Hello,

We run pour-over coffee bars in shopping centres, airports and trade fairs. We can't find enough trained baristas, so we want a robotic kiosk: a two-armed figure on a mobile counter that brews in view of the customer. One attendant sets out cups, adds ice, refills and takes payment. We plan on 100 kiosks a year.

Each kiosk has to roll through goods doors 1.35 m wide and 2.4 m high, and stand in a pitch 2.75 m long. With its water aboard it may weigh 450 kg. Customers take their cup from the counter, so keep its top below 1.15 m. It works indoors, ten hours a day.

Our sites offer one 230 V socket, 4,600 W at most, and neither water nor drain. We want 20 cups between refills. Each hand must handle 3 kg. Our spare tools fit ISO 9409-1-50-4-M6, so the hands must too.

We'll keep our consumables and utensils: 350 ml paper cups with a 90 mm rim, size 02 drippers 118 mm across, filter papers with a stiff 130 mm rim that snaps onto the dripper, and a 0.5 l gooseneck kettle 84 mm across with a rolled bead and a 61 mm hollow foot. Nobody should have to handle a paper between coffees.

The front stays open, without a screen, and people will lean in. Contact with an arm must satisfy ISO/TS 15066. If the power fails, nothing may drop.

We can pay about 40,000 euros a kiosk. I understand you have machining, sheet metal, welding, joinery and coating in house, and regular suppliers for castings, mouldings, extrusions, pressings, gears, printed parts and electronics.

Could you send us a proposal?

Kind regards,
Head of Operations

---

**What the arms have to hold**

The kettle is the everyday load: 0.32 kg of steel and 0.5 kg of water. The 3 kg is the occasional one. From shoulder to fingers I need about 0.95 m to cover the counter (289 + 351 mm between axes, and 307 to the middle of the fingers), so 3 kg stretched out gives 3 x 9.81 x 0.95 = 28 N m. With the arm's own links I estimate 69 N m at the shoulder, 38 at the elbow and 11.5 at the wrist. With the full kettle it is 49, 24 and 5.

Two complete bought arms would be the quick way, but I expect them to eat a large part of the 40,000 euros. A hundred kiosks with two six-axis arms need 1,200 joints a year, which is enough to build our own. The arms are alike, not mirrored, so each of their castings is needed 200 times.

Every joint is a cartridge, tested on the bench and screwed into its link. A planetary gearbox is cheaper, but its backlash shows at the end of a 0.95 m arm, so I take strain-wave reducers with frameless motors. One size throughout would put an 88 mm drum at the wrist; three sizes give 88, 78 and 72 mm.

| Joints | Reducer | Rated / peak, N m | Brake x ratio, N m |
|---|---|---|---|
| J1, J2 | size 20, 120:1 | 52 / 113 | 1.4 x 120 = 168 |
| J3 | size 17, 120:1 | 31 / 70 | 0.8 x 120 = 96 |
| J4 to J6 | size 14, 100:1 | 10 / 36 | 0.25 x 100 = 25 |

By these estimates the kettle stays under every rated torque, but 49 against 52 at the shoulder is close and leaves out acceleration. The links have to be weighed and the sum redone before release; if it fails, the controller must keep the kettle nearer the shoulder. Stretched out, 3 kg exceeds the rated torque but not the peak, so the arm may pass through that position but stand there only on its brakes. Larger reducers would cure that, at the price of heavier shoulders and more money on every kiosk, for a load that is rare. The spring-applied brakes hold even the stretched 3 kg.

One crossed roller bearing per joint takes the tilting moment. At J1 and J2 six M3 screws clamp the cartridge, and their friction carries 6 x 3.5 kN x 0.15 x 0.04 m = 126 N m, above the 113 peak. An emergency stop of 144 N m leaves 18 for two dowels.

The links could be carbon shells, which are lighter. The price decides for A356 sand castings with 3.5 mm walls and one core each, milled only at their seats. A die-casting tool doesn't pay at 200 a year. Where the upper arm and the elbow step sideways past their neighbours, a milled plate with two beams carries the load under a printed cover.

**Hands**

A self-locking gear motor turns one knuckle, a toothed sector turns the other, and inner links keep the fingers parallel. At the peak of 7.5 N m each finger presses with 7.5 / 2 / 0.055 = 68 N. With a friction of 0.3 the pair holds 41 N, against 29 N for 3 kg, and the gear keeps that squeeze without current. The kettle doesn't rely on friction: its bead lies on silicone buffers. Fingers and cases are sintered nylon, since four different shapes at 200 a year don't justify moulds. The hand bolts to the ISO flange.

**Keeping the figure off the wood**

A pedestal in the middle would take the best part of the counter. I put the post at the rear edge and bend its neck forward at 45 degrees. Both arms stretched forward with 3 kg load its foot with about 240 N m. A 60 x 60 x 4 tube sees some 16 MPa and lets the fingers sag about 1.4 mm, before the give of its foot and the frame. Its four M8 screws run through steel spacers in the worktop to a 12 mm anchor plate on the frame, so the plywood carries little of the arms' load.

The frame is welded from 40 x 40 x 2 tube: cheap, and quick to saw. An extruded aluminium frame would save the coating but needs brackets at every corner. The counter is 18 mm veneered plywood, 2,400 x 1,100 mm, with its top at 1,030. Its edges are rebated 12 mm deep, so only 6 mm of edge shows at each joint. At 450 kg each castor carries 113 kg on a level floor, but on an uneven one two diagonal castors may carry 225 kg each. That would overload castors for 150 kg by half, so I buy them for 250, with solid polyamide wheels: louder than polyurethane, but no taller. Levelling feet take over on site.

The head is a ball 640 mm across. Seven ABS panels and an acrylic visor are formed over simple tools and bonded to a liner, and an eighth panel is the screwed hatch at the back; injection moulds of that size would never pay. The torso is sintered nylon.

**A paper nobody touches**

Fingers can't reliably pick one paper from a nest. A bought four-cam separator under a stack of 28 drops one at each turn into a dish that narrows from 156 to 132 mm, so a 130 mm rim may fall 13 mm off centre. The arm turns the dripper over and presses it on until the rim snaps. A sensor in the dish sees a miss. Spent papers are stripped off at the lip of a chute behind it, over a bin.

**Water and power without a building**

Fresh and waste water each get a 20 l canister. I count 250 ml to warm kettle and paper, 350 for the brew, 100 that runs back from the spout after two fills, and 100 for rinsing: 0.8 l a cup, so 25 cups once the boiler is full. A pump feeds an 8 l boiler and, through it, the spout; scales weigh the kettle and the brew. The pipes from the relief valve and the outlet valve end 30 mm above an open catch pan, so that no water can be drawn back from it.

Boiler, grinder and ice maker take 2,000 + 1,300 + 180 W, the 24 V side 160 W, and the arms up to 1,200 W. Together that is 4,840 W. A relay module switches boiler and grinder separately, and the computer turns the boiler off while the grinder runs. That leaves 4,840 - 1,300 = 3,540 W, and the supplies lose some 150 W more.

Breakers, supplies and controllers sit in a closed steel box behind the left rear door, as seen from the front; boiler, pump and canisters stand behind the right one. Each arm gets 48 V and a data pair up the post, then from board to board through the hollow joints. Each link holds a spare turn of lead, so a cartridge can be plugged in before it goes home. The only lead outside an arm is the short loop to the hand.

**Building and reaching it**

The frame is welded and coated first, then come water gear, electrical box, plinth, worktop with its stations, and boards. Post and shoulder block follow, then the arm bases, the head, the torso and the finished arms, and last the appliances and doors. For service the torso's back shell comes off to reach the arms' plugs, a hatch in the head gives access to the display, and the canisters and bin come out through the right door.

**Against the brief**

- Length 2.75 m: met, 2,487 mm over the stop button on the left end.
- Door 1.35 x 2.4 m: met, about 1,275 mm over main switch and front stop button, and 2,120 mm to the top of the head with the arms parked.
- 450 kg: met on an estimate of 350 kg; to be weighed. Two diagonal castors can carry 2 x 250 = 500 kg, so an uneven floor doesn't overload them even at the full 450, provided that the centre of mass lies within 65 mm of the middle along their diagonal: 105 mm, less the 40 mm by which the wheels trail. That has to be worked out.
- Counter below 1.15 m: met, 1,030 mm.
- 4,600 W: met, about 3,690 W at most with the supplies' losses, as the computer never runs boiler and grinder together. Everything at once would take about 4,990 W.
- 20 cups without mains water or a drain: met on my count once the boiler is full, 25 by water and 28 by papers; the water used for rinsing is to be measured.
- 3 kg in each hand: joint torques met. Standing at full stretch, J1 to J5 can exceed their rated torque, so there the controller closes the brakes. They hold 168, 96 and 25 N m against 69, 38 and 11.5, without heating the motors. The grip by friction is to be tested.
- Ten hours a day: not shown yet. Kettle torques are under rated only by estimate, and closely at the shoulder; the reducers' life has to be worked out from the brewing cycle, and joint temperature to be tested.
- ISO flange, the buyer's utensils, an open front and no handling of papers: met, except for tools that reach more than 3 mm over the flange's outside. At the joint's 72 mm no tool that centres there would go on, so the tool flange is turned down to the standard's 63 at its face. The hand's plug leaves room for 3 mm of that and no more. Whether any spare tool reaches further is a question to the buyer; for such a tool the flange must become longer. How reliably papers drop and snap on is to be tested.
- Nothing drops: met at rest by the brakes and the self-locking hands; missed in motion for 3 kg held only by friction. There 41 N against 29 is a factor of 1.4, and friction grips usually get 2: fingers for such loads need a ledge that carries them, as the buffers carry the kettle. Its shape has to be worked out from the things that weigh so much, which the brief doesn't name. A sudden stop with them is then to be tested.
- ISO/TS 15066: missed. The controllers keep the arms 180 mm behind the front edge and hold them to 250 mm/s over the front stations, but they aren't safety-rated. Contact is judged from motor current, as I left out torque sensors for cost, and the joints have no hard stops. A safety-rated controller must limit reach, speed and contact force, with drive boards rated like it, since they do the measuring. That also makes up for the hard stops but costs more. Which controller, and how the boards check their own measuring, has to be worked out; then the contact forces are to be tested. Two stop buttons at the rear and one on the left end would leave the front without any, so a fourth sits in its middle.
- 40,000 euros: not costed, so still open; all parts, with the safety-rated controller and its boards, have to be priced before release. Shared cartridges, sand castings, formed and printed covers, welded tube and plywood all serve it.

The ledges, the safety-rated controller and its drive boards aren't in the model that follows, and it can't be released without them.

design.py (build123d, millimetres) builds the pieces and their assembly, and ends with product, the parts list, where each made piece names the folder of its shop programs. Its other words: bodies: what moves as one, the first standing still; joins: how the copies of a body hold; joints: a tree, each at 0 in the pose drawn; flexible: thin and springy; loops: pins that close a linkage; couples: gears, screws, belts and cables; cables: drawn only; order: each copy with the way it comes from, and how far; show: about six seconds of the product at work; prop: only held or worked on; yearly: how many are made in a year; spec: the ratings, loads, sizes and flows of such a product; drives: what moves each axis; tools: tool points with their payload. Part 1 of 6:

FILE: design.py
"""Pour-over barista kiosk: a two-armed figure on a mobile counter."""

import math
from collections import defaultdict
from functools import cache

from build123d import *


# ---------------------------------------------------------------- sizes

# Metric threads, by their size. Screws in the arms are class 12.9; every metal thread takes threadlocker, which no join lists
PITCH = {2.5: 0.45, 3: 0.5, 4: 0.7, 5: 0.8, 6: 1, 8: 1.25, 12: 1.75, 20: 1.5}
TAP_DRILL = {2.5: 2.05, 3: 2.5, 4: 3.3, 5: 4.2, 6: 5, 8: 6.8, 12: 10.2}
CLEAR = {2.5: 2.9, 3: 3.4, 4: 4.5, 5: 5.5, 6: 6.6, 8: 9}
COUNTERBORE = {2.5: 5.5, 4: 8}  # DIN 974-1
SUNK_HEAD = 2.24  # ISO 10642, in diameters
LEAD = ("c", 0.5)  # lead-in of some seats and spigots; the others have EDGE
EDGE = ("c", 0.3)
SLIP = 0.04  # play of a pilot, and of a pair of dowels that clock a piece on it
SNUG = 0.02  # play of the dowels that centre a bearing plate, and of an output flange's dowel
PRESS = 0.02  # a dowel's hole is reamed this much under size
TIGHT = 0.01  # a bearing's inner ring on its seat
CAP_NIP, DISC_NIP = 0.15, 0.1  # the output bearing's rings stand this far proud, more than their widths' tolerance, so that both are clamped
BOND, DRIVE_FLAT = 0.03, 0.4  # play of a seat for retaining compound; depth of a flat that carries torque
WAVE_ROOM, WAVES = 1.2, 3  # the rotor's wave washer as fitted; the stack's 0.2 either way leaves it pressing, and short of flat

# Arms, in the zero pose: Z up the base, X forward, Y along the shoulder's axis
SHOULDER_Z = 267
ELBOW_X, ELBOW_RISE = 53.5, 284.5
UPPER_ARM = math.hypot(ELBOW_X, ELBOW_RISE)
FOREARM_OFFSET, FOREARM = 77.5, 342.5
WRIST_OFFSET, FLANGE_REACH = 76, 97
RANGES = [(-360, 360), (-118, 120), (-225, 11), (-360, 360), (-97, 180), (-360, 360)]  # the controller also keeps the arms off the head, the counter and each other
JOINT_SPEED = 180
POSE = {"left": [-82.1, -38, -16.4, 18.2, 44, 129.7], "right": [14.6, 12.8, -60.8, 11, 32.3, 52.3]}
SIDE = {"left": -1, "right": 1}
ROOT = (170, 262, 1440)  # middle of the first silver band of the right arm
ROOT_HEIGHT, ROOT_YAW, ROOT_DIP = 150, 14, 10
J1_SEAT, J2_SEAT, J4_SEAT, J5_SEAT, J6_SEAT = 93, 34, 130, 20, 33  # where each cartridge sits on its link; J3 as J2
STEP_AT = 110  # the upper arm steps across this far from the shoulder
ELBOW_STEP = 72  # the elbow steps back this far along the forearm
WALL, RIM, CROWN, BLEND = 3.5, 14, 0.04, 9  # of the cast links
FOOT_D, FOOT_T, FOOT_PILOT, FOOT_CIRCLE = 126, 8, 86, 110
PLATE_T, COVER_H, COVER_WALL, COVER_EDGE = 12, 32, 2.2, 20
BEAM_HALF, BEAM_H, BEAM_CHANNEL = 26, 14, 12  # the two beams that stiffen a link plate, with the bus between them
STEP_PILOT, STEP_CIRCLE = 48, 60  # link plate on its casting
SHROUD_D, SHROUD_BORE, SHROUD_TOP, SHROUD_END, WRIST_CAP_D = 74, 67.5, 7.5, -50, 50
O_RING, O_RING_Z, WRIST_CAP_L = (47, 1.5), -2.9, 5.5  # under the wrist's cap
WRIST_CAP_SEAT = WRIST_CAP_L + 0.5
O_RING_LEAD, O_RING_SLOPE, O_RING_EDGES = 1.5, 20, (0.3, 1)  # the seat's lead-in, ISO 3601-2: length, angle, radii of its outer and inner edge
FLANGE_CIRCLE, FLANGE_RECESS, RECESS_DEPTH, FLANGE_PIN = 50, 31.5, 6, 6  # ISO 9409-1-50-4-M6
FLANGE_OUTSIDE, OUTSIDE_H = 63, 3  # some tools centre on it; the plug below leaves no more height
SOCKET_D, SOCKET_Z, SOCKET_ANGLE, HAND_CLOCK = 8, 11, 0, -22.5
J6_CLOCK = 67.5  # J6's output is turned so that its screws lie between the tool flange's socket, pin and threads
TOOL_BORE, TOOL_LEAD, INNER_PLUG = 26, 1.8, (5, 4)  # the tool flange's hollow, the thin lead in it, and the nose of that lead's plug
HAND_LEAD, CONTACT = 4, 0.5  # the loop to the gripper; in both plugs the lead runs on to the contacts, which are one thin floor
PLUG_THREAD, PLUG_NOSE = 12, 11  # M12 x 1, L-coded, IEC 61076-2-111
BASE_BORE, BASE_SOCKET_D, BASE_SOCKET_Z, BASE_SOCKET_ANGLE, FEED_PLUG_L = 76, 14, 22, 45, 58
BASE_TURN = {"left": 90, "right": 180}  # each base's socket looks up and back
COLLAR_WAY, COLLAR_SOCKET, BUS_PLUG_L = 20, (24, 1.5), 26  # the bus parts between J1 and the shoulder


class Cartridge:
    """One size of joint. Z is its axis, from the seat on the link toward the output. All but the band is."""

    foot, spline_seat, washer, roller_width, cap, pilot = 2, 3.5, 2, 10, 3, 3
    set_screw_z, nose_z, tube_seal_z, tube_seal_w = 5.7, 8, 8.5, 4  # in the wave generator's hub
    board_circle, board_d, board_hole, board_gap, board_t = 40, 52, 10, 6, 1.6
    board_hole_y, output_track, motor_track = -1.5, 8.2, 15.5  # the hole makes way for the output's encoder; radii of its chip and of the motor's Hall sensors
    poles = 20  # of the motor, and of its magnet ring
    sockets = [(8.5, 14.7), (8.5, -14.7)]  # the bus's plugs on the drive board: in, and out
    phase_holes, brake_holes = [(-23.2, y) for y in (-3.8, 0, 3.8)], [(-15.4, 15.4), (-17.6, 13.2)]  # where the motor's and the brake's leads are soldered in

    def __init__(self, **sizes):
        vars(self).update(sizes)
        start = 90 - 180 / self.screws
        self.case_d = self.frame + 4
        self.lip = self.band - 2 if self.screws == 6 else self.band - 6
        self.bolts = circle_of(self.lip - 6, self.screws, start)
        self.seat_dowels = circle_of(self.lip - 6, 2, 90)
        self.spline_bolts = circle_of(self.spline_circle, self.spline_screws)
        self.plate_dowels = circle_of(self.spline_circle, 2, 180 / self.spline_screws)
        self.boss_bolts = circle_of(self.boss_circle, self.boss_screws)
        self.out_bolts = circle_of(self.flange - 8 - 2 * (self.size == 20), self.screws, start)
        self.dowel = [(0, math.hypot(*self.out_bolts[0]))]
        self.lead_hole = (-(self.gap_d + self.frame - 2) / 4, 0)
        self.board_bolts = circle_of(self.board_circle, 3)
        self.boss_z = self.spline_seat + self.cup
        self.roller_z = self.boss_z + self.washer
        self.cap_z = self.roller_z + self.roller_width
        self.face_z = self.cap_z - CAP_NIP
        self.hub_z = self.roller_z + self.pilot + DISC_NIP
        self.front = self.cap_z + 2 * self.cap
        self.out = self.front + 1 + self.pilot
        self.plate_z = self.spline_seat - self.spline_w
        self.ball_z = self.plate_z - 2 - self.ball[2]
        self.stack_z = min(self.plate_z - 7 - self.winding, self.ball_z - 4) - self.stack
        self.floor = self.stack_z - self.winding - 1
        self.back = self.floor - self.ball[2] - WAVE_ROOM - 1
        self.brake_z = self.back - self.brake_h
        self.board_z = self.brake_z - self.board_gap
        self.ring_z = self.board_z + 1.5
        self.tail_z = self.brake_z - 2
        self.socket_z = self.boss_z - 2.5
        self.tube_bore = self.tube - 1.5


def polar(radius, angle):
    return radius * math.cos(math.radians(angle)), radius * math.sin(math.radians(angle))


def leg(hypotenuse, other):
    return math.sqrt(hypotenuse ** 2 - other ** 2)


def circle_of(diameter, count, start=0):
    return [polar(diameter / 2, start + 360 * k / count) for k in range(count)]


def four(x, y):
    return [(x, y), (-x, y), (-x, -y), (x, -y)]


SIZE_20 = Cartridge(size=20, band=88, frame=70, screws=6, spline_w=7.5, spline_circle=62, teeth=50.8, cup=21.5, boss=32, boss_bore=16, boss_circle=24, spline_screws=12, boss_screws=8, boss_screw=5,
                    roller=(40, 52, 65), flange=56, stack=10, winding=5, gap_d=51, rotor_bore=40, ball=(20, 32, 7), tube=10, brake_d=62, brake_h=12, lead=1.8, ratio=120, rated=52, peak=113,
                    tail_ball=(10, 15, 4), wave=(26, 0.5))
SIZE_17 = Cartridge(size=17, band=78, frame=60, screws=6, spline_w=6.5, spline_circle=54, teeth=43.2, cup=21.5, boss=27, boss_bore=11, boss_circle=19, spline_screws=12, boss_screws=6, boss_screw=5,
                    roller=(30, 42, 55), flange=44, stack=10, winding=4.5, gap_d=43, rotor_bore=33, ball=(15, 24, 5), tube=8, brake_d=52, brake_h=10, lead=1.6, ratio=120, rated=31, peak=70,
                    tail_ball=(8, 12, 3.5), wave=(19, 0.35))
SIZE_14 = Cartridge(size=14, band=72, frame=50, screws=4, spline_w=6, spline_circle=44, teeth=35.6, cup=18.5, boss=23, boss_bore=11, boss_circle=17, spline_screws=6, boss_screws=6, boss_screw=4,
                    roller=(30, 42, 55), flange=44, stack=8, winding=4, gap_d=35, rotor_bore=26, ball=(15, 24, 5), tube=8, brake_d=46, brake_h=10, lead=1.4, ratio=100, rated=10, peak=36,
                    tail_ball=(8, 12, 3.5), wave=(19, 0.35))
CARTRIDGES = [SIZE_20, SIZE_20, SIZE_17, SIZE_14, SIZE_14, SIZE_14]
FOOT_BOLTS, FOOT_DOWEL = circle_of(FOOT_CIRCLE, 4, 22.5), circle_of(FOOT_CIRCLE, 1, 67.5)
STEP_BOLTS, STEP_DOWELS = circle_of(STEP_CIRCLE, 6), circle_of(STEP_CIRCLE, 2, 90)
DOWEL_GRIP = {3: 7, 4: 10}  # how deep a dowel is pressed into a link or the shoulder block
FLANGE_BOLTS = circle_of(FLANGE_CIRCLE, 4, 45)
J5_BAND = 12
BUS_D, BUS_HEIGHT, BUS_LOOP = 3.4, 5.3, 11  # the bundle from board to board, and the radius of its spare turn in each link
# Collars that take a link's spigot: floor, depth, bore, the spigot's own bore
COLLAR = {SIZE_20: (6, 11, 76, 58), SIZE_14: (5, 11, 62, 46)}
PLATE_Y = J2_SEAT + SIZE_20.front + 1
SHOULDER_NECK = SHOULDER_Z - J1_SEAT - SIZE_20.out - sum(COLLAR[SIZE_20][:2])
STRAP = FOREARM - J4_SEAT - SIZE_14.out - sum(COLLAR[SIZE_14][:2])
ELBOW_SPAN = math.hypot(FOREARM_OFFSET, ELBOW_STEP)
ELBOW_D = 76
# Link plates: the joint that carries each, its length, and the casting's diameter at its far end
PLATES = {SIZE_20: (STEP_AT, SIZE_17.band), SIZE_17: (ELBOW_SPAN, ELBOW_D)}
COVER_SCREWS = [(-31, 56), (31, 56)]
# Stations of the flowing links: a point on each flank (y, z), the width, and how full the section is
SHOULDER_TUBE = [((-44, -SHOULDER_NECK), (44, -SHOULDER_NECK), 88, 2), ((-43, -96), (41, -96), 86, 2), ((-41, -78), (33, -78), 80, 2),
                 ((-40, -58), (26, -58), 76, 2.1), ((-40, -35), (23, -35), 75, 2.2), ((-40, 0), (23, 0), 75, 2.2)]
UPPER_TUBE = [((-36, 0), (33, 0), 70, 2.3), ((-35.5, 45), (32, 45), 69, 2.3), ((-34, 90), (28, 90), 67, 2.2), ((-34, 135), (24, 135), 67, 2.2),
              ((-35, UPPER_ARM - STEP_AT), (23, UPPER_ARM - STEP_AT), 68, 2.2)]
ELBOW_TUBE = [((-35, 0), (35, 0), 68, 2), ((-35.3, 20), (35.3, 20), 69, 2), ((-36, 44), (36, 44), 71.5, 2),
              ((-36, J4_SEAT - ELBOW_STEP), (36, J4_SEAT - ELBOW_STEP), 72, 2)]
FOREARM_STRAP = [((-36, 0), (36, 0), 72, 2), ((-35, 11), (37, 7), 72, 2), ((-27, 24), (41, 14), 71, 2.1), ((-6, 32), (47, 23), 69, 2.3),
                 ((19, 42), (54, 33), 66, 2.6), ((40, 60), (66, 50), 63, 2.9), ((53, 82), (76, 74), 61, 3), ((59, 106), (80, 103), 60, 3),
                 ((60, 130), (81, 130), 60, 3), ((60, STRAP), (81, STRAP), 60, 3)]
WRIST_NECK = [((-47, 0), (47, 0), 62, 2.4), ((-43, 34), (43, 34), 60, 2.4), ((-32, WRIST_OFFSET), (32, WRIST_OFFSET), 54, 2.3)]

# Grippers: Z along the fingers, Y across the jaws, X toward the motor's hump
ADAPTER_D, ADAPTER_T, TONGUE = 66, 6, (13, 56, 16)
HAND_HALF, HAND_LENGTH, HAND_SHELL, HAND_SLOT = 23, 95, 2.2, 10.2
SIDE_PLATE_T, LINK_T, CHEEK_T, GEAR_T = 5, 12, 3, 6
PIVOT, INNER_PIVOT = (32, 46), (17, 61)
KNUCKLE, OPEN_ANGLE, GRIP_RANGE, GRIP = 55, 48, 48, {"left": 9, "right": 0}  # how far each gripper is shut
KNUCKLE_SHAFT, HUB, LINK_PIN, CROSS_PIN = 8, 15, 4, (2.5, 12)
MODULE, SECTOR_TEETH, PINION_TEETH, BACKLASH = 0.8, 80, 17, 0.08
SECTOR_LAST, PINION_ANGLE = 23, 136  # a sector's last tooth, counted from 0
SECTOR_MIDDLE = (SECTOR_LAST - 0.5) * 180 / SECTOR_TEETH  # a quarter pitch off, so that two alike mesh
GRIP_POINT, KETTLE_GRIP = 200, 77.5  # the middle of the fingers; their height on the kettle
PINION_AT = tuple(p + q for p, q in zip(PIVOT, polar(MODULE * (SECTOR_TEETH + PINION_TEETH) / 2, PINION_ANGLE)))
GEAR_X = TONGUE[0] / 2 + SIDE_PLATE_T + 1
MOTOR_SHAFT, GRIP_MOTOR_D, GRIP_MOTOR_H, HUMP_D, HUMP_H, LEAD_HEIGHT = 5, 42, 22, 52, 46, 33
HUMP_PORTS, HUMP_PORT_D = (-11, 11), 15  # two blanked ports in the hump's side
TONGUE_SCREWS = [(-15, 14), (15, 14)]
SHELL_SCREWS = [(s * y, z) for y, z in ((30, 22), (39.5, 56), (39.5, 74), (20.5, 86)) for s in (-1, 1)]
SHELL_PAD_D, SHELL_PAD_T = 8.5, 3.5  # the case's wall is thickened inward round each screw's head
MOTOR_SCREWS = [(PINION_AT[0] + s * 20.5, 86) for s in (-1, 1)]
BUMPER, BUMPER_STEM, BUMPER_ANGLE, BUMPER_ROWS = (8, 3), (4, 5), 15, (-5.5, 5.5)  # on the kettle's fingers
FINGER_SCREWS, FINGER_ROOT = [(-1, 13), (-1, 28)], 34  # from the inner link's pin

# Head: a ball of bonded panels; places on it are (bearing from the front, elevation)
HEAD = (0, 300, 1800)
HEAD_R, PANEL_T, LINER_T, SEAM, GLUE = 320, 2, 2.4, 3, 0.15
LINER_R = HEAD_R - PANEL_T - GLUE
RIB_T, LINER_CUT, HATCH_D, HATCH_WASHER, STAY_D = 6, -266, 400, 1.5, 16
BACK_BEARING, BACK_ANGLE, NECK_ELEVATION = 195, 70, -61
VISOR_LEFT, VISOR_RIGHT, VISOR_TIP, PATCH_TIP = (-32, -4), (27, 0), (0, -29), (45, 38)
BEZEL_W, BEZEL_R, BEZEL_T, WINDOW_INSET = 8, HEAD_R + 0.8, PANEL_T + 0.8, 22
EYES = {"crown": [((-39, 18), (-40, 8))], "right temple": [((44, 19), (44, 13)), ((90, 21), (91, 16))]}
EYE_W = 7
DISPLAY, DISPLAY_Z, DISPLAY_REACH = (235, 145, 12), -80, 220
BRACKET_T, BRACKET_W, BRACKET_LIP, BRACKET_SCREWS = 2, 100, 40, (-37.5, 37.5)
RIB_RIM, RIB_SPINE = 28, 100

# Torso and post
TORSO = [(1385, 36, 70), (1392, 70, 112), (1410, 100, 145), (1443, 128, 163), (1470, 145, 167), (1500, 160, 168), (1534, 169, 169)]  # z, half width, half depth
TORSO_WALL, LAP_HALF, LIGHT_SEAT = 2.4, 60, 10
CHEST_SEAM = [(0, 1441), (24, 1441), (48, 1465), (100, 1452), (175, 1452)]  # one half, as (x, z)
LIGHT_AT, LIGHT_NORMAL, LIGHT_D, LIGHT_BORE, LIGHT_T = (112, 268, 1449), (0.79, -0.17, -0.59), 148, 126, 6
CONE_END = 143  # up the arm's base
POST_Y, POST_W, POST_WALL, POST_KNEE = 480, 60, 4, 1358
BLOCK_Y, BLOCK_Z = (-58, 80), (-58, 66)  # shoulder block about its pads' middle
HEAD_PLATE, HEAD_PLATE_Z = (104, 8), (-63, 64)
BLOCK_BOLTS = [(-30, 54), (30, 54), (-41.5, 16), (41.5, 16)]  # the lower heads lie 6.5 from the neck, clear of its a3 fillet weld
BACK_SCREWS = [(-44, 31), (44, 31)]
BELLY_SCREWS = [(0, 15), (0, 50)]
ANGLE = (60, 100, 8, 90)  # head bracket: foot, upright, wall, length
ANGLE_FOOT_BOLTS, ANGLE_RIB_BOLTS = [(-16, 38), (16, 38)], [(-16, 40), (16, 40), (-16, 85), (16, 85)]
POST_FOOT, POST_FOOT_Y = (380, 160, 10), 460
POST_BOLTS = [(x, y) for x in (-160, 160) for y in (395, 518)]
POST_SCREWS_Z = (62, 89)  # on both sides; they hold the cable saddles inside, which are left out
CABLE_WAY, BUSH_H, LEAD_WAY, SPACER = 40, 8, 12, (12, 18)

# Counter
WIDTH, DEPTH, TOP, SKIRT, PLY, REBATE = 2400, 1100, 1030, 662, 18, 12
GROOVE_TOP, GROOVE_BOTTOM, GROOVE_W, GROOVE_DEPTH = 985, 535, 6, 4
NAMEPLATE, NAMEPLATE_AT = (370, 78, 1.5), (-957, 940)
FRAME_W, FRAME_D, FRAME_Z, TUBE, TUBE_WALL = 2016, 896, 112, 40, 2
TOP_RAIL = 2340
RAIL_Y, END_X, UNDER_TOP = (FRAME_D - TUBE) / 2, (FRAME_W - TUBE) / 2, TOP - PLY
TOP_SCREWS_X = (-1120, -400, 400, 1120)
BEARER_X, SHELF_BEARERS, ANCHOR, ANCHOR_Y = 210, (540, 872), (460, 190, 12), 435
PLINTH_Z, PLINTH_T, PLINTH_RETURN, PLINTH_SCREW_Z = (73, 412), 1.5, 20, 399
CASTOR_AT, CASTOR_H, WHEEL_D, WHEEL_W, CASTOR_TRAIL, CASTOR_BOLTS = (876, 360), 100, 72, 32, 40, four(40, 34)
CASTOR_PLATE, LEVELLER_X = ((-155, 126), (-82, 82), (0, FRAME_Z - CASTOR_H)), 745
LEVELLER_H, LEVELLER_STUD = 28, 100  # floor to the top of its hexagon, and the M12 above that
NUTS = {3: (5.5, 2.4), 5: (8, 4.7), 6: (10, 5.2), 12: (18, 10.8), 19: (22, 3), 20: (30, 10)}  # across flats, height
DECK_T, SHELF_T, SHELF_Z = 1.5, 2, 436  # the L-shaped shelf lies just under the right door's sill, and carries all that is serviced
SHELF_X, SHELF_Y = (186, 782, 960), (-300, -100, 510)
SHELF_LEGS = [(x, y) for x in (BEARER_X, SHELF_BEARERS[0]) for y in (-40, 170, 385)] + [(SHELF_BEARERS[1], y) for y in (-220, 120, 385)]
PANEL, PANEL_Y, PANEL_Z = (END_X - BEARER_X + TUBE, 466, 2), 200, 690  # the electrical box stands just inside the left door
BOX_W, BOX_DEPTH, BOX_T, BOX_LIP, VENT = 684, 140, 1, 18, (70, 6)
DOOR, DOOR_T, DOOR_X, DOOR_Z, DOOR_LAP = (800, 520), 9, 590, 690, 24
MAGNET = (12, 3)
LOCK_D, LOCK_L, LOCK_GRIP, LOCK_CAM = 19, 20, 20.2, 45
LOCKS = [(s * (DOOR[0] / 2 - DOOR_LAP - LOCK_CAM + 8), 0) for s in (-1, 1)]  # each cam laps the back board by 8
FAN_AT, FAN_SCREWS = [(-1080, 560), (-1080, 800)], [(-52.5, -52.5), (52.5, 52.5)]
STOP_X, STOP_Z, RESET_AT, INLET_AT, EARTH_STUD, DECK_STUD = 1040, 950, (1040, 860), (1040, 520), (325, -180), (-300, -300)
END_STOP_Y = -290  # one of the customers' two stop buttons, on the left end beside the cup stations; the other is in the middle of the front
WALL_UNITS = [((s * STOP_X, STOP_Z), "Stop box", "Stop button", (0, 0, 53)) for s in (-1, 1)] + [
    (RESET_AT, "Reset box", "Reset button", (0, 0, 53)), (INLET_AT, "Mains inlet", "Main switch", (0, 74, 60))]  # place, box, knob, the knob's seat
PILOT = 3  # for the 4 mm wood screws

# Stations on the worktop
TRAY, TRAY_T, TRAY_CORNER, TRAY_BEVEL, WELL_D, WELL_DEPTH = 178, 8, 36, 4, 124, 5
TRAY_SCREWS = [(-25, 0), (25, 0)]
PAD_D, PAD_H = 100, 9
SEAT_D, UPSTAND_D = 84, 92  # a pad's or scale's foot stands in a ring, which centres it and keeps spills off the well's holes
LOCATOR, LOCATOR_LAND = (60, 4), 0.5  # the cone that centres a kettle or cup carrier by its hollow foot
CUP_X, STAND_X, STATION_Y = (-637, -400), (200, 382, 564), -220
RING_D, RING_BORE, RING_T, RING_ARM, STAND_H, LEG, LEG_FOOT = 100, 58, 8, 62, 120, (12, 24), 97
BREW_Y, BREW_TRAY, BREW_TRAY_Y, BREW_H, ROD_D, ROD_ANGLE, ROD_ARM = -255, (178, 400), -140, 232, 18, 40, 76
ROD_SCREWS, ROD_COLLAR = (-4.75, 4.75), (26, 112, 132)  # two screws at each end keep it from turning; the height clamp is drawn solid
SCALE_D, SCALE_H, BASIN, BASIN_Y, BASIN_DEPTH = 100, 26, (126, 150), -55, 70
SPOUT_TRAY, KETTLE_AT, KETTLE_D, SPOUT_X = (290, 170), (-62, 195), 84, 62
SPOUT_D, SPOUT_WALL, SPOUT_H, SPOUT_BEND, SPOUT_REACH, UNION_D = 16, 1.5, 270, 40, 100, 22
SPOUT_FOOT, SPOUT_THREAD, UNION_END = (32, 14, 48), 20, -24  # the foot: flange, its height, shank
MAGAZINE_AT, MAGAZINE_Z, MAGAZINE_H, COLUMN_X, COLUMN_D = (872, -180), 215, 75, 124, 45
MAGAZINE_TRAY, MAGAZINE_TUBE = (260, 178), (150, 5, 245)
MAGAZINE_SKIRT, MAGAZINE_SEAT, MAGAZINE_LEDGE, MAGAZINE_MOUTH = 8, 8, 4, 132
MAGAZINE_SCREWS = [(x, s * 60) for x in (-62, 80) for s in (-1, 1)]  # its tray to the worktop, from below
CREST_D, CREST_H, CREST_FOOT = 162, 20, 256  # that tray rises as a flat cone to the dish that a paper lands in
DISH_FLOOR, DISH_FUNNEL, PAPER_SENSOR = 5, 12, (8, 40)
COLUMN_BORE, COLUMN_BOLTS, COLUMN_DOWEL, LEAD_GROOVE = 20, circle_of(33, 3), (19, 0), (6, 8)
PAPER_D, PAPER_CONE, PAPER_PITCH, PAPER_RIM, PAPERS = 130, (104, 82), 5, 1.5, 28
DRIPPER_D, DRIPPER_H = 118, 92
PAPER_SKIRT, PAPER_BARB = (DRIPPER_D + 2.4, 3), 0.4  # the skirt on a paper's rim snaps over the dripper's, as a cup's lid does
LOOSE_PAPERS = [(-990, -470), (695, -470)]
SEPARATOR_D, SEPARATOR_T, SEPARATOR_BOLTS = 166, 8.5, circle_of(141, 4)
CAM_CIRCLE, CAM_D, CAM_FLAT, CAM_PINION, CAM_DROP, CAM_ANGLES = 148, 26, 7.5, 10, 8, (45, 135, 225, 315)
CHUTE_AT, CHUTE, CHUTE_RING = (MAGAZINE_AT[0], 5), (160, 3, 170), (142, 184, 3)  # for the spent papers, flush behind the magazine's tray
BIN, BIN_Y, BIN_FEET = (170, 500, 380), -40, four(55, 200)
GRINDER_AT, CHILLER_AT, TABLET_AT, REST_AT = (840, 300), (-960, -15), (-425, -25), (-560, 150)
# Bought units on the electrical panel: places from the panel's middle, then width, height, depth
UNITS = {"Arm controller": ([-250, -85], (145, 180, 68)), "Computer": ([78], (140, 190, 55)), "Logic supply": ([183], (30, 215, 115)), "Arm supply": ([239, 300], (41, 225, 124))}
UNIT_TOP, UNIT_PLUGS = 218, 12  # they hang in one row, the supplies on edge, with 50 to 95 free under their plugs
RAIL_Z, RAIL_L, RAIL_UNIT, EAR_T = -111, 640, 42, 2  # RAIL_UNIT: from the rail's middle to the upper and the lower terminals
SWITCHGEAR = {"Breaker": ([-284], 36), "Terminal row": ([-192], 60), "Safety relay": ([-132], 22.5), "Contactor": ([-80], 45), "Branch breakers": ([20], 105),
              "Relay module": ([140], 105), "Brake chopper": ([225, 278], 45)}  # places, width
# The leads that leave the box through its floor, from left to right, with their diameters
ENTRIES = {"mains": 12, "frame earth": 4, "spout earth": 4, "rinser earth": 4, "left stop": 5, "right stop": 5, "reset": 5, "left arm": 8, "right arm": 8, "display": 5,
           "tablet": 4, "brew scale": 4, "kettle scale": 4, "doser": 4, "ice maker": 8, "grinder": 8, "boiler": 9, "valve": 4, "pump": 5, "catch level": 4, "waste level": 4,
           "fresh level": 4, "separator": 4, "paper": 4, "lower fan": 3, "upper fan": 3}
ENTRY_PITCH, ENTRY_OUT, ENTRY_STRIP, BEND = 24, 110, (640, 44, 8), 3.2  # BEND: a lead's bend radius, in diameters
BOILER_AT, PUMP_AT, DRIP_TRAY_AT, CATCH_AT = (340, 55), (700, 70), (485, 340), (556, 35)
CATCH_PAN = (162, 265, 200)  # EN 631, GN 1/4
DISCHARGE, DISCHARGE_BEND, DISCHARGE_RUN, DISCHARGE_FALL, AIR_BREAK = (12, 1), 30, 190, 5, 30  # from the relief valve and from the outlet valve's third way
VALVE_Z, VALVE_PORTS = 420, [(32, y) for y in (-14, 14)]
CANISTER_AT = {"waste": (DRIP_TRAY_AT[0] - 122, DRIP_TRAY_AT[1]), "fresh": (DRIP_TRAY_AT[0] + 122, DRIP_TRAY_AT[1])}
BOILER_LUGS, PUMP_LUGS = [(-112, 0), (112, 0)], [(0, -42), (0, 42)]

# ---------------------------------------------------------------- shared features

UP = (Align.CENTER, Align.CENTER, Align.MIN)
DOWN = (Align.CENTER, Align.CENTER, Align.MAX)
ALONG_Y = Rot(-90, 0, 0)  # lays a turned shape's axis along +Y
UNDERSIDE = Rot(180, 0, 0)


def outline(*corners, plane=Plane.XY):
    """A closed sketch through corners (x, y), (x, y, "c", chamfer) or (x, y, "r", radius)."""
    with BuildSketch() as shape:
        with BuildLine():
            Polyline(*[c[:2] for c in corners], close=True)
        make_face()
        for x, y, *edge in corners:
            if edge:
                corner = shape.vertices().sort_by_distance((x, y, 0))[0]
                (chamfer if edge[0] == "c" else fillet)(corner, edge[1])
    return plane * shape.sketch


def half_section(*corners):
    """The section of a turned piece, from corners (diameter, z, ...)."""
    return outline(*[(d / 2, *rest) for d, *rest in corners], plane=Plane.XZ)


def turned(*corners):
    with BuildPart() as part:
        revolve(half_section(*corners), Axis.Z)
    return part.part


def stadium(r0, r1, length):
    """Two circles, the second one length along +Y, and their common tangents."""
    lean = math.degrees(math.asin((r0 - r1) / length))
    (x0, y0), (x1, y1) = polar(r0, lean), polar(r1, lean)
    with BuildSketch() as shape:
        with BuildLine():
            Line((x0, y0), (x1, y1 + length))
            ThreePointArc((x1, y1 + length), (0, length + r1), (-x1, y1 + length))
            Line((-x1, y1 + length), (-x0, y0))
            ThreePointArc((-x0, y0), (0, -r0), (x0, y0))
        make_face()
    return shape.sketch


def drill(points, d, depth, face=Location()):
    """Plain holes from a face, which looks along its own +Z."""
    with Locations(*[face * Pos(*p) for p in points]):
        Cylinder(d / 2, depth, align=DOWN, mode=Mode.SUBTRACT)


def tap(points, d, depth, face=Location()):
    """Blind threads, with the tap drill three pitches deeper."""
    drill(points, d, depth, face)
    drill(points, TAP_DRILL[d], depth + 3 * PITCH[d], face)


def countersink(points, d, depth, face=Location()):
    """Clearance holes for countersunk screws of size d."""
    drill(points, CLEAR[d], depth, face)
    with Locations(*[face * Pos(*p) for p in points]):
        Cone(CLEAR[d] / 2, SUNK_HEAD * d / 2, (SUNK_HEAD * d - CLEAR[d]) / 2, align=DOWN, mode=Mode.SUBTRACT)


def radial(angle, diameter, z):
    """A face on a cylinder about Z, looking outward."""
    return Rot(0, 0, angle) * Pos(diameter / 2, 0, z) * Rot(0, 90, 0)


def block(x, y, z, radius=0, mode=Mode.ADD):
    """A box between the limits (from, to) on each axis, with its upright edges rounded."""
    with BuildSketch(Plane.XY.offset(z[0]), mode=Mode.PRIVATE) as base:
        with Locations((sum(x) / 2, sum(y) / 2)):
            RectangleRounded(x[1] - x[0], y[1] - y[0], radius) if radius else Rectangle(x[1] - x[0], y[1] - y[0])
    extrude(base.sketch, z[1] - z[0], mode=mode)


def oval(plane, a, b, fullness):
    """A smooth closed section with half axes a and b; fullness 2 is an ellipse, 4 nearly a slot."""
    points = []
    for k in range(24):
        c, s = polar(1, 15 * k)
        scale_out = (abs(c) ** fullness + abs(s) ** fullness) ** (-1 / fullness)
        points.append(plane.from_local_coords((a * c * scale_out, b * s * scale_out)))
    return Face(Wire([Edge.make_spline(points, periodic=True, parameters=list(range(25)))]))


def limb(stations, wall=0):
    """A loft through stations ((y, z) on one flank, (y, z) on the other, width, fullness), less the wall."""
    sections = []
    for k, (*flanks, width, fullness) in enumerate(stations):
        ends = [Vector(0, *flank) for flank in flanks]
        across = (ends[1] - ends[0]).normalized()
        for side, inward in enumerate((across, -across)):  # a flank that slopes needs more than the wall across the section
            slope = Vector(0, *stations[k + 1][side]) - Vector(0, *stations[k - 1][side]) if 0 < k < len(stations) - 1 else across.cross(Vector(1, 0, 0))
            ends[side] += inward * wall / slope.normalized().cross(across).length
        plane = Plane((ends[0] + ends[1]) / 2, x_dir=(1, 0, 0), z_dir=Vector(1, 0, 0).cross(across))
        sections.append(oval(plane, width / 2 - wall, (ends[1] - ends[0]).length / 2, fullness))
    with BuildPart() as part:
        loft(sections)
    return part.part


def barrel(d, back, front, edge, wall=0):
    """A drum along Z with a crowned, rounded back, less the wall."""
    inside = d - 2 * wall
    return turned((0, back + wall), (inside, back + wall + CROWN * inside / 2, "r", edge - wall), (inside, front), (0, front))


def rim(d, mouth, depth=RIM):
    """The metal that stays inside a cast link's mouth, below z = 0."""
    return turned((mouth, 0), (mouth, -depth), (d, -depth - (d - mouth) / 2), (d, 0))


def ring(bore, d, z0, z1):
    return turned((bore, z0), (d, z0), (d, z1), (bore, z1))


def rod(points, d, depth, face=Location()):
    """Round bosses that stand on a face."""
    with Locations(*[face * Pos(*p) for p in points]):
        Cylinder(d / 2, depth, align=UP)


def flat_on(d, z0, z1, mode=Mode.SUBTRACT):
    """The flat on a shaft of that diameter, toward +X; added, it is the flat in the hub's bore."""
    half = math.sqrt(d * DRIVE_FLAT) + 0.1
    block((d / 2 - DRIVE_FLAT, d / 2 + 0.1), (-half, half), (z0, z1), mode=mode)


def blend(part, radius):
    """Rounds the seams that the last feature made."""
    fillet(part.edges(Select.NEW), radius)


def top_edges(part):
    return part.faces().sort_by(Axis.Z)[-1].outer_wire().edges()


def gear_outline(teeth, first=0, last=None):
    """Involute teeth, the first one centred on +X; with last, only a sector of them, closed through the middle."""
    pitch_r = MODULE * teeth / 2
    base, root, tip = pitch_r * math.cos(math.radians(20)), pitch_r - 1.25 * MODULE, pitch_r + MODULE
    unwound = lambda r: math.degrees(math.tan(a := math.acos(min(base / r, 1))) - a)
    half = lambda r: math.degrees((math.pi * MODULE / 2 - BACKLASH) / 2 / pitch_r) + unwound(pitch_r) - unwound(r)
    radii = (root, pitch_r, tip)
    numbers = range(first, teeth if last is None else last + 1)
    with BuildSketch() as shape:
        with BuildLine():
            for k in numbers:
                mid = 360 * k / teeth
                rising, falling = ([polar(r, mid + s * half(r)) for r in radii] for s in (-1, 1))
                ThreePointArc(*rising)
                Line(rising[-1], falling[-1])
                ThreePointArc(*falling)
                if last is None or k < last:
                    Line(falling[0], polar(root, mid + 360 / teeth - half(root)))
            if last is not None:
                Polyline(falling[0], (0, 0), polar(root, 360 * first / teeth - half(root)))
        make_face()
    return shape.sketch


# ---------------------------------------------------------------- standard parts


def hex_socket(d, top):
    with BuildSketch(Plane.XY.offset(top), mode=Mode.PRIVATE) as socket:
        RegularPolygon(0.38 * d, 6, major_radius=False)
    extrude(socket.sketch, -0.5 * d, mode=Mode.SUBTRACT)


@cache
def make_cap_screw(d, length):
    head = {2.5: 4.5, 3: 5.5, 4: 7, 5: 8.5, 6: 10, 8: 13}[d]  # ISO 4762
    with BuildPart() as screw:
        revolve(half_section((0, -length), (d, -length, "c", 0.1 * d), (d, 0), (head, 0), (head, d, "c", 0.1 * d), (0, d)), Axis.Z)
        hex_socket(d, d)
    return screw.part


@cache
def make_sunk_screw(d, length):
    with BuildPart() as screw:  # ISO 10642
        revolve(half_section((0, -length), (d, -length, "c", 0.1 * d), (d, (1 - SUNK_HEAD) * d / 2), (SUNK_HEAD * d, 0), (0, 0)), Axis.Z)
        hex_socket(0.8 * d, 0)
    return screw.part


@cache
def make_button_screw(d, length):
    with BuildPart() as screw:  # ISO 7380
        revolve(half_section((0, -length), (d, -length, "c", 0.1 * d), (d, 0), (1.75 * d, 0), (1.75 * d, 0.55 * d, "r", 0.45 * d), (0, 0.55 * d)), Axis.Z)
        hex_socket(0.7 * d, 0.55 * d)
    return screw.part


@cache
def make_set_screw(d, length):
    with BuildPart() as screw:  # ISO 4026
        revolve(half_section((0, -length), (d, -length, "c", 0.12 * d), (d, 0), (0, 0)), Axis.Z)
        hex_socket(0.66 * d, 0)
    return screw.part


@cache
def make_tapping_screw(d, length):
    with BuildPart() as screw:
        revolve(half_section((0, -length), (0.2 * d, -length), (d, 0.8 * d - length), (d, 0), (1.9 * d, 0), (1.9 * d, 0.8 * d, "r", 0.35 * d), (0, 0.8 * d)), Axis.Z)
        hex_socket(0.8 * d, 0.8 * d)
    return screw.part


@cache
def make_wood_screw(d, length):
    with BuildPart() as screw:
        revolve(half_section((0, -length), (0.3, -length), (d, 1.2 * d - length), (d, -d / 2), (2 * d, 0), (0, 0)), Axis.Z)
        hex_socket(0.7 * d, 0)
    return screw.part


@cache
def make_dowel(d, length):
    with BuildPart() as pin:  # ISO 2338
        revolve(half_section((0, 0), (d, 0, "c", 0.1 * d), (d, length, "c", 0.1 * d), (0, length)), Axis.Z)
    return pin.part


@cache
def make_spring_pin():
    d, length = CROSS_PIN
    with BuildPart() as pin:  # ISO 8752, about its middle
        revolve(half_section((d - 1, -length / 2), (d, -length / 2, "c", 0.25), (d, length / 2, "c", 0.25), (d - 1, length / 2)), Axis.Z)
        block((-0.15, 0.15), (-d, 0), (-length, length), mode=Mode.SUBTRACT)
    return pin.part


@cache
def make_o_ring():
    with BuildPart() as seal:
        Torus(sum(O_RING) / 2, O_RING[1] / 2)
    return seal.part


@cache
def make_sleeve(bore, d, length):
    with BuildPart() as sleeve:
        revolve(half_section((bore, 0), (d, 0), (d, length), (bore, length)), Axis.Z)
    return sleeve.part


@cache
def make_ball_inner(d, outside, width):
    return make_sleeve(d, d + 0.32 * (outside - d), width)


@cache
def make_ball_outer(d, outside, width):
    bore = d + 0.32 * (outside - d) + 0.4
    with BuildPart() as race:
        revolve(half_section((bore, 0), (outside, 0, *EDGE), (outside, width, *EDGE), (bore, width)), Axis.Z)
    return race.part


# ---------------------------------------------------------------- joint cartridges


def housing_bore(j):
    """Inside of a housing from the bearing's seat back to the motor case's seat."""
    cup, relief = j.teeth + 2.4, max(j.teeth + 2.4, j.roller[1] + 3)
    step = [(relief, j.spline_seat + 12), (cup, j.spline_seat + 12)] if relief > cup + 1 else []
    return [(j.roller[2], j.face_z, *EDGE), (j.roller[2], j.roller_z), (relief, j.roller_z), *step, (cup if step else relief, j.spline_seat),
            (j.frame, j.spline_seat), (j.frame, j.foot, *EDGE), (j.lip, j.foot), (j.lip, 0.2)]


def housing_holes(j):
    drill(j.bolts, CLEAR[3], j.face_z, Pos(0, 0, j.face_z))
    tap(j.spline_bolts, 3, 8, Pos(0, 0, j.spline_seat) * UNDERSIDE)
    drill(j.plate_dowels, 3 - PRESS, 6, Pos(0, 0, j.spline_seat + 6))
    drill(j.seat_dowels, 3 + SLIP, 8, Pos(0, 0, j.foot) * UNDERSIDE)


@cache
def make_joint_housing(j):
    """The silver band: it holds the output bearing and the circular spline."""
    with BuildPart() as housing:
        revolve(half_section((j.band, 0.2), (j.band, j.front), (j.lip, j.front), (j.lip, j.face_z), *housing_bore(j)), Axis.Z)
        housing_holes(j)
    return housing.part


@cache
def make_wrist_housing():
    """J5's housing: a narrow band, and a nose that runs inside the wrist."""
    j = SIZE_14
    with BuildPart() as housing:
        revolve(half_section((j.band, 0.2), (j.band, J5_BAND, *EDGE), (j.lip, J5_BAND), (j.lip, j.face_z, *EDGE), *housing_bore(j)), Axis.Z)
        housing_holes(j)
    return housing.part


@cache
def make_bearing_cap(j):
    """Clamps the output bearing's split ring and holds the lip seal."""
    d, seal = j.lip - SLIP, j.flange + 6
    with BuildPart() as cap:
        revolve(half_section((j.flange + 1, 0), (d, 0, *EDGE), (d, j.cap), (j.lip - 12, j.cap), (j.lip - 12, 2 * j.cap), (seal, 2 * j.cap, *EDGE),
                             (seal, 1.5), (j.flange + 1, 1.5)), Axis.Z)
        drill(j.bolts, CLEAR[3], j.cap, Pos(0, 0, j.cap))
    return cap.part


@cache
def make_output_flange(j):
    hub, shoulder, nose, way = j.roller[0] + TIGHT, j.roller[1] - 3, j.socket_z, j.tube_bore
    with BuildPart() as flange:
        revolve(half_section((j.tube, nose, *EDGE), (j.boss_bore - SLIP, nose, *EDGE), (j.boss_bore - SLIP, j.hub_z), (hub, j.hub_z, *LEAD), (hub, j.cap_z),
                             (shoulder, j.cap_z), (shoulder, j.cap_z + 0.5), (j.flange, j.cap_z + 0.5), (j.flange, j.out, *LEAD), (way, j.out, "c", 2),
                             (way, j.cap_z), (j.tube, j.cap_z)), Axis.Z)
        drill(j.out_bolts, 4, j.out - j.cap_z, Pos(0, 0, j.out))
        drill(j.dowel, 3 - PRESS, j.out - j.cap_z, Pos(0, 0, j.out))
        tap(j.boss_bolts, j.boss_screw, 9, Pos(0, 0, j.hub_z) * UNDERSIDE)
    return flange.part


@cache
def make_clamp_disc(j):
    """Between flexspline and flange: its spigot enters the output bearing, and its rim clamps the inner ring."""
    bore, rim_d, spigot_d, thick = j.boss_bore + 0.2, j.roller[0] + 7, j.roller[0] - SLIP, j.washer + j.pilot
    with BuildPart() as disc:
        revolve(half_section((bore, 0), (rim_d, 0), (rim_d, j.washer), (spigot_d, j.washer), (spigot_d, thick, *EDGE), (bore, thick)), Axis.Z)
        drill(j.boss_bolts, CLEAR[j.boss_screw], thick, Pos(0, 0, thick))
    return disc.part


@cache
def make_bearing_plate(j):
    """Lies on the circular spline and holds the rotor's front bearing; two dowels centre it on the housing."""
    _, outside, width = j.ball
    d = j.frame - 0.4
    with BuildPart() as plate:
        revolve(half_section((j.teeth + 2, 0), (d, 0, *EDGE), (d, -3.5, *EDGE), (outside + 5, -3.5), (outside + 5, -2 - width), (outside, -2 - width, *EDGE),
                             (outside, -2), (outside - 4, -2), (outside - 4, -1), (j.teeth + 2, -1)), Axis.Z)
        drill(j.spline_bolts, CLEAR[3], 3.5)
        drill(j.plate_dowels, 3 + SNUG, 3.5)
    return plate.part


@cache
def make_motor_case(j):
    """It is centred on the circular spline and clamped by the cartridge's screws; the link's dowels pass its flange with room."""
    outside, d = j.ball[1], j.case_d - SLIP
    with BuildPart() as case:
        revolve(half_section((j.frame, j.foot, *LEAD), (j.lip - SLIP, j.foot, *EDGE), (j.lip - SLIP, 0), (d, 0), (d, j.back, "c", 1), (j.wave[0], j.back),
                             (j.wave[0], j.back + 1), (outside, j.back + 1), (outside, j.floor, *EDGE), (j.frame - 3, j.floor), (j.frame - 3, j.stack_z),
                             (j.frame, j.stack_z)), Axis.Z)
        drill(j.bolts + j.seat_dowels, CLEAR[3], j.foot, Pos(0, 0, j.foot))
        drill(j.board_bolts, 2.5, j.floor - j.back, Pos(0, 0, j.floor))
        drill([j.lead_hole], 4.5, j.floor - j.back, Pos(0, 0, j.floor))
    return case.part


@cache
def make_wave_washer(j):
    """As fitted. Size 20's presses with 80 N at 880 MPa, the smaller one with 55 N at 840 MPa."""
    bore, thick = j.wave
    height = lambda angle: (WAVE_ROOM - thick) * (1 - polar(1, WAVES * angle)[0]) / 2
    rims = [Edge.make_spline([Vector(*polar(d / 2, angle), height(angle)) for angle in range(0, 360, 15)], periodic=True) for d in (bore, j.ball[1] - 0.4)]
    with BuildPart() as washer:
        add(Solid.extrude(Face.make_surface_from_curves(*rims), (0, 0, thick)))
    return washer.part

def rotor_shaft_seats(j):
    """Where the bearings sit; and where the wave generator and the brake's disc do, each with its diameter."""
    d = j.ball[0]
    return [(j.ball_z, j.plate_z), (j.back - 0.5, j.floor)], [(d - 1 - BOND, j.plate_z, j.nose_z), (d - BOND, j.brake_z - 0.5, j.back - 0.5)]


def rotor_shaft_section(j, stock=0):
    """stock: what is left on the bearings' and the brake's seats for grinding."""
    d, bore, (_, ((seat, _, nose), (brake, tail, rear))) = j.ball[0], j.tube + 2, rotor_shaft_seats(j)
    journal, magnets, top, (_, steady, deep) = d + TIGHT + stock, j.rotor_bore - BOND, j.stack_z + j.stack + 2, j.tail_ball
    behind = [(journal, tail)] if stock else [(journal, rear), (brake, rear), (brake, tail)]
    return half_section((bore, nose), (seat, nose, *EDGE), (seat, j.plate_z), (journal, j.plate_z), (journal, j.ball_z), (d + 2.5, j.ball_z), (d + 2.5, top + 1.5),
                        (j.rotor_bore + 3, top + 1.5), (j.rotor_bore + 3, top), (magnets, top), (magnets, j.stack_z - 2, *LEAD), (j.ball[1] - 2, j.stack_z - 2),
                        (j.ball[1] - 2, j.floor + 0.8), (d + 2.5, j.floor + 0.8), (d + 2.5, j.floor), (journal, j.floor), *behind,
                        (seat, tail), (seat, j.tail_z, *EDGE), (steady - TIGHT, j.tail_z, *EDGE), (steady - TIGHT, j.tail_z + deep), (bore, j.tail_z + deep))


@cache
def make_rotor_shaft(j):
    with BuildPart() as shaft:  # the bearings' seats are ground to k5
        revolve(rotor_shaft_section(j), Axis.Z)
        for seat in rotor_shaft_seats(j)[1]:
            flat_on(*seat)
    return shaft.part


def cable_tube_seats(j):
    """Diameter, from and to: for the tail bearing and the seal, for the press fit in the output flange, and its lead-in."""
    mouth, end = j.socket_z - j.ring_z, j.cap_z - j.ring_z
    return [(j.tube - PRESS, 0, mouth), (j.tube + PRESS, mouth, end - 1), (j.tube - 0.3, end - 1, end)]


@cache
def make_cable_tube(j):
    """Turns with the output, shields the harness from the rotor and carries the output's magnet ring, next to a bearing in the rotor shaft's tail."""
    corners = [(d, z) for d, *ends in cable_tube_seats(j) for z in ends]
    with BuildPart() as tube:
        revolve(half_section((j.tube_bore, 0), *corners, (j.tube_bore, corners[-1][1])), Axis.Z)
    return tube.part


@cache
def make_roller_outer(j):
    _, pitch, outside = j.roller
    with BuildPart() as race:
        revolve(half_section((pitch + 0.5, 0), (outside, 0, *LEAD), (outside, 10, *LEAD), (pitch + 0.5, 10), (pitch + 0.5, 7.7), (pitch + 5.9, 5), (pitch + 0.5, 2.3)), Axis.Z)
    return race.part


@cache
def make_roller_inner(j):
    bore, pitch, _ = j.roller
    with BuildPart() as race:  # the crossed rollers are one ridge
        revolve(half_section((bore, 0, *LEAD), (pitch - 0.5, 0), (pitch - 0.5, 2.3), (pitch, 2.3), (pitch + 5.4, 5), (pitch, 7.7), (pitch - 0.5, 7.7),
                             (pitch - 0.5, 10), (bore, 10, *LEAD)), Axis.Z)
    return race.part


@cache
def make_lip_seal(j):
    with BuildPart() as seal:
        revolve(half_section((j.flange + 4, 0), (j.flange + 6, 0), (j.flange + 6, 4), (j.flange + 1.6, 4), (j.flange, 1.2), (j.flange + 1.2, 0.8), (j.flange + 2.8, 3), (j.flange + 4, 3)), Axis.Z)
    return seal.part


@cache
def make_circular_spline(j):
    with BuildPart() as spline:  # the fine teeth are smooth faces
        revolve(half_section((j.teeth + 0.1, 0), (j.frame, 0, *EDGE), (j.frame, j.spline_w, *EDGE), (j.teeth + 0.1, j.spline_w)), Axis.Z)
        drill(j.spline_bolts + j.plate_dowels, 3.5, j.spline_w, Pos(0, 0, j.spline_w))
    return spline.part


@cache
def make_flexspline(j):
    d, rim_z = j.teeth - 0.2, -j.cup - j.spline_w + 0.2
    with BuildPart() as cup:
        revolve(half_section((j.boss_bore, 0), (j.boss, 0), (j.boss, -1), (d, -1, "r", 1.5), (d, rim_z), (d - 1.2, rim_z), (d - 1.2, -1.6, "r", 0.9), (j.boss, -1.6),
                             (j.boss, -3), (j.boss_bore, -3)), Axis.Z)
        drill(j.boss_bolts, CLEAR[j.boss_screw], 3)
    return cup.part


@cache
def make_wave_generator(j):
    """With a hub that reaches into the cup, for its set screw and the seal on the cable tube."""
    d, bore, high, top = j.teeth - 1.7, j.ball[0] - 1, j.spline_w - 0.3, j.tube_seal_z + j.tube_seal_w - j.plate_z
    with BuildPart() as cam:
        revolve(half_section((bore, 0), (j.teeth - 2, 0), (d, 0.5), (d, high), (d - 2, high), (d - 2, 2), (d - 7, 2), (d - 7, high), (bore + 8, high), (bore + 8, top),
                             (bore, top, *EDGE)), Axis.Z)
        flat_on(bore, 1, high, Mode.ADD)
        drill([(0, 0)], 3, 5, radial(0, bore + 8, j.set_screw_z - j.plate_z))
    return cam.part


@cache
def make_tube_seal(j):
    """Keeps the reducer's grease out of the hollow shaft."""
    d, high = j.ball[0] - 0.9, j.tube_seal_w
    with BuildPart() as seal:
        revolve(half_section((j.tube + 1.6, 0), (d, 0), (d, high), (d - 2, high), (d - 2, 1), (j.tube + 2.8, 1), (j.tube + 1.2, 3.2), (j.tube, 2.8)), Axis.Z)
    return seal.part


@cache
def make_stator(j):
    with BuildPart() as stack:
        revolve(half_section((j.gap_d, 0), (j.frame - SLIP, 0), (j.frame - SLIP, j.stack), (j.gap_d, j.stack)), Axis.Z)
        with Locations((0, 0, j.stack / 2)):
            with PolarLocations(j.gap_d / 2, 18):
                Box(2.4, 1.2, j.stack, mode=Mode.SUBTRACT)
    return stack.part


@cache
def make_end_winding(j):
    with BuildPart() as coils:
        revolve(half_section((j.gap_d + 2.6, 0), (j.frame - 4, 0), (j.frame - 4, j.winding, "c", 1.2), (j.gap_d + 2.6, j.winding, "c", 1.2)), Axis.Z)
    return coils.part


@cache
def make_rotor(j):
    return make_sleeve(j.rotor_bore, j.gap_d - 1.2, j.stack + 4)


@cache
def make_brake_body(j):
    """Friction plate, armature and coil, with three posts for the drive board."""
    hub = j.ball[0] + 6
    with BuildPart() as body:
        revolve(half_section((hub, 0), (j.brake_d, 0), (j.brake_d, j.brake_h), (hub, j.brake_h), (hub, 4.2), (34, 4.2), (34, 1.5), (hub, 1.5)), Axis.Z)
        rod(j.board_bolts, 5, j.board_gap, Pos(0, 0, j.brake_h))
        drill(j.board_bolts, CLEAR[2.5], j.brake_h + j.board_gap, UNDERSIDE)
        block((-j.brake_d, -18), (-3, 3), (0, j.brake_h), mode=Mode.SUBTRACT)
    return body.part


@cache
def make_brake_disc(j):
    bore, hub = j.ball[0], j.ball[0] + 5
    with BuildPart() as disc:
        revolve(half_section((bore, 0.5), (hub, 0.5), (hub, 1.6), (33, 1.6), (33, 4.1), (hub, 4.1), (hub, 8), (bore, 8)), Axis.Z)
        flat_on(bore, 0.5, 8, Mode.ADD)
    return disc.part


@cache
def make_motor_ring(j):
    """Magnetised along the axis, with as many poles as the motor: its field's phase is the rotor's electrical angle."""
    bore, inside, outside = j.ball[0] - 1, 2 * j.motor_track - 3, 2 * j.motor_track + 3
    with BuildPart() as magnet:
        revolve(half_section((bore, 0), (outside, 0), (outside, 3.8), (inside, 3.8), (inside, 1.5), (bore, 1.5)), Axis.Z)
    return magnet.part


@cache
def make_output_ring(j):
    """Its hub stops on the tail bearing's inner ring."""
    hub, high = j.tube + 1.2, j.tail_z - j.ring_z
    with BuildPart() as magnet:
        revolve(half_section((j.tube, 0), (24, 0), (24, 2), (hub, 2), (hub, high), (j.tube, high)), Axis.Z)
    return magnet.part


@cache
def make_drive_board():
    j = Cartridge
    with BuildPart() as board:
        with BuildSketch():
            Circle(j.board_d / 2)
            with Locations((0, -j.board_hole_y)):
                Circle(j.board_hole / 2, mode=Mode.SUBTRACT)
            with Locations(*SIZE_14.board_bolts):
                Circle(1.35, mode=Mode.SUBTRACT)
            with Locations(*j.phase_holes):
                Circle(0.8, mode=Mode.SUBTRACT)
        extrude(amount=j.board_t)
    return board.part


# ---------------------------------------------------------------- links


def dowel_holes(points, d, face):
    drill(points, d - PRESS, DOWEL_GRIP[d] + 1, face)


def cartridge_seat(j, face):
    """Two dowels clock the cartridge. Without the screws' friction, a stop of 144 N m at J1 or J2 would shear them with 255 MPa."""
    tap(j.bolts, 3, 11.5, face)
    dowel_holes(j.seat_dowels, 3, face)


def link_plate_seat(face):
    tap(STEP_BOLTS, 4, 9, face)
    dowel_holes(STEP_DOWELS, 4, face)


def output_seat(j, thickness, face=Location()):
    """Pilot, screw holes and dowel hole for an output flange whose face lies on z = 0."""
    drill([(0, 0)], j.flange + SLIP, j.pilot, face * Pos(0, 0, -j.pilot) * UNDERSIDE)
    drill(j.out_bolts, CLEAR[4], thickness, face * Pos(0, 0, thickness))
    drill(j.dowel, 3 + SNUG, thickness, face * Pos(0, 0, thickness))


def collar_screws(j, diameter):
    """Faces of the radial screws, about a collar's floor."""
    return [radial(360 * (k + 0.5) / j.screws, diameter, COLLAR[j][1] / 2) for k in range(j.screws)]


def spigot(j, face):
    """A link's machined end, which enters a collar whose mouth lies on the face."""
    _, depth, d, bore = COLLAR[j]
    add(face * turned((bore, 0), (d - SLIP, 0), (d - SLIP, 0.2 - depth, *LEAD), (bore, 0.2 - depth)))
    for screw in collar_screws(j, d):
        drill([(0, 0)], 4, (d - bore) / 2 + 1, face * Pos(0, 0, -depth) * screw)


BASE_SOCKET = radial(BASE_SOCKET_ANGLE, SIZE_20.band - 2, BASE_SOCKET_Z)


@cache
def make_arm_base():
    j = SIZE_20
    with BuildPart() as base:
        revolve(half_section((BASE_BORE, -2), (FOOT_PILOT - SLIP, -2, *LEAD), (FOOT_PILOT - SLIP, 0), (FOOT_D, 0, *LEAD), (FOOT_D, FOOT_T, *LEAD), (j.band, FOOT_T, "r", 4),
                             (j.band, J1_SEAT), (j.case_d, J1_SEAT, *LEAD), (j.case_d, J1_SEAT - RIM), (BASE_BORE, J1_SEAT - RIM - 1)), Axis.Z)
        drill(FOOT_BOLTS, CLEAR[5], FOOT_T, Pos(0, 0, FOOT_T))
        drill(FOOT_DOWEL, 4, FOOT_T, Pos(0, 0, FOOT_T))
        for d, depth in ((BASE_SOCKET_D + 4, 1), (BASE_SOCKET_D, 10)):
            drill([(0, 0)], d, depth, BASE_SOCKET * Pos(0, 0, 1))
        cartridge_seat(j, Pos(0, 0, J1_SEAT))
    return base.part


@cache
def make_collar(j):
    (floor, depth, bore, _), (wide, thick) = COLLAR[j], COLLAR_SOCKET
    underside = [(COLLAR_WAY, thick), (wide + 0.2, thick), (wide + 0.2, 0)] if j is SIZE_20 else [(COLLAR_WAY, 0)]  # J1's collar clamps the bus's socket
    with BuildPart() as collar:
        revolve(half_section((j.flange + SLIP, -j.pilot, *EDGE), (j.band, -j.pilot, *EDGE), (j.band, floor + depth), (bore, floor + depth, *EDGE), (bore, floor),
                             (COLLAR_WAY, floor), *underside, (j.flange + SLIP, 0)), Axis.Z)
        drill(j.out_bolts, CLEAR[4], floor, Pos(0, 0, floor))
        drill(j.dowel, 3 + SNUG, floor, Pos(0, 0, floor))
        for screw in collar_screws(j, j.band):
            countersink([(0, 0)], 4, (j.band - bore) / 2 + 1, Pos(0, 0, floor) * screw)
    return collar.part


SHOULDER_MOUTH = ALONG_Y * Pos(0, 0, J2_SEAT)
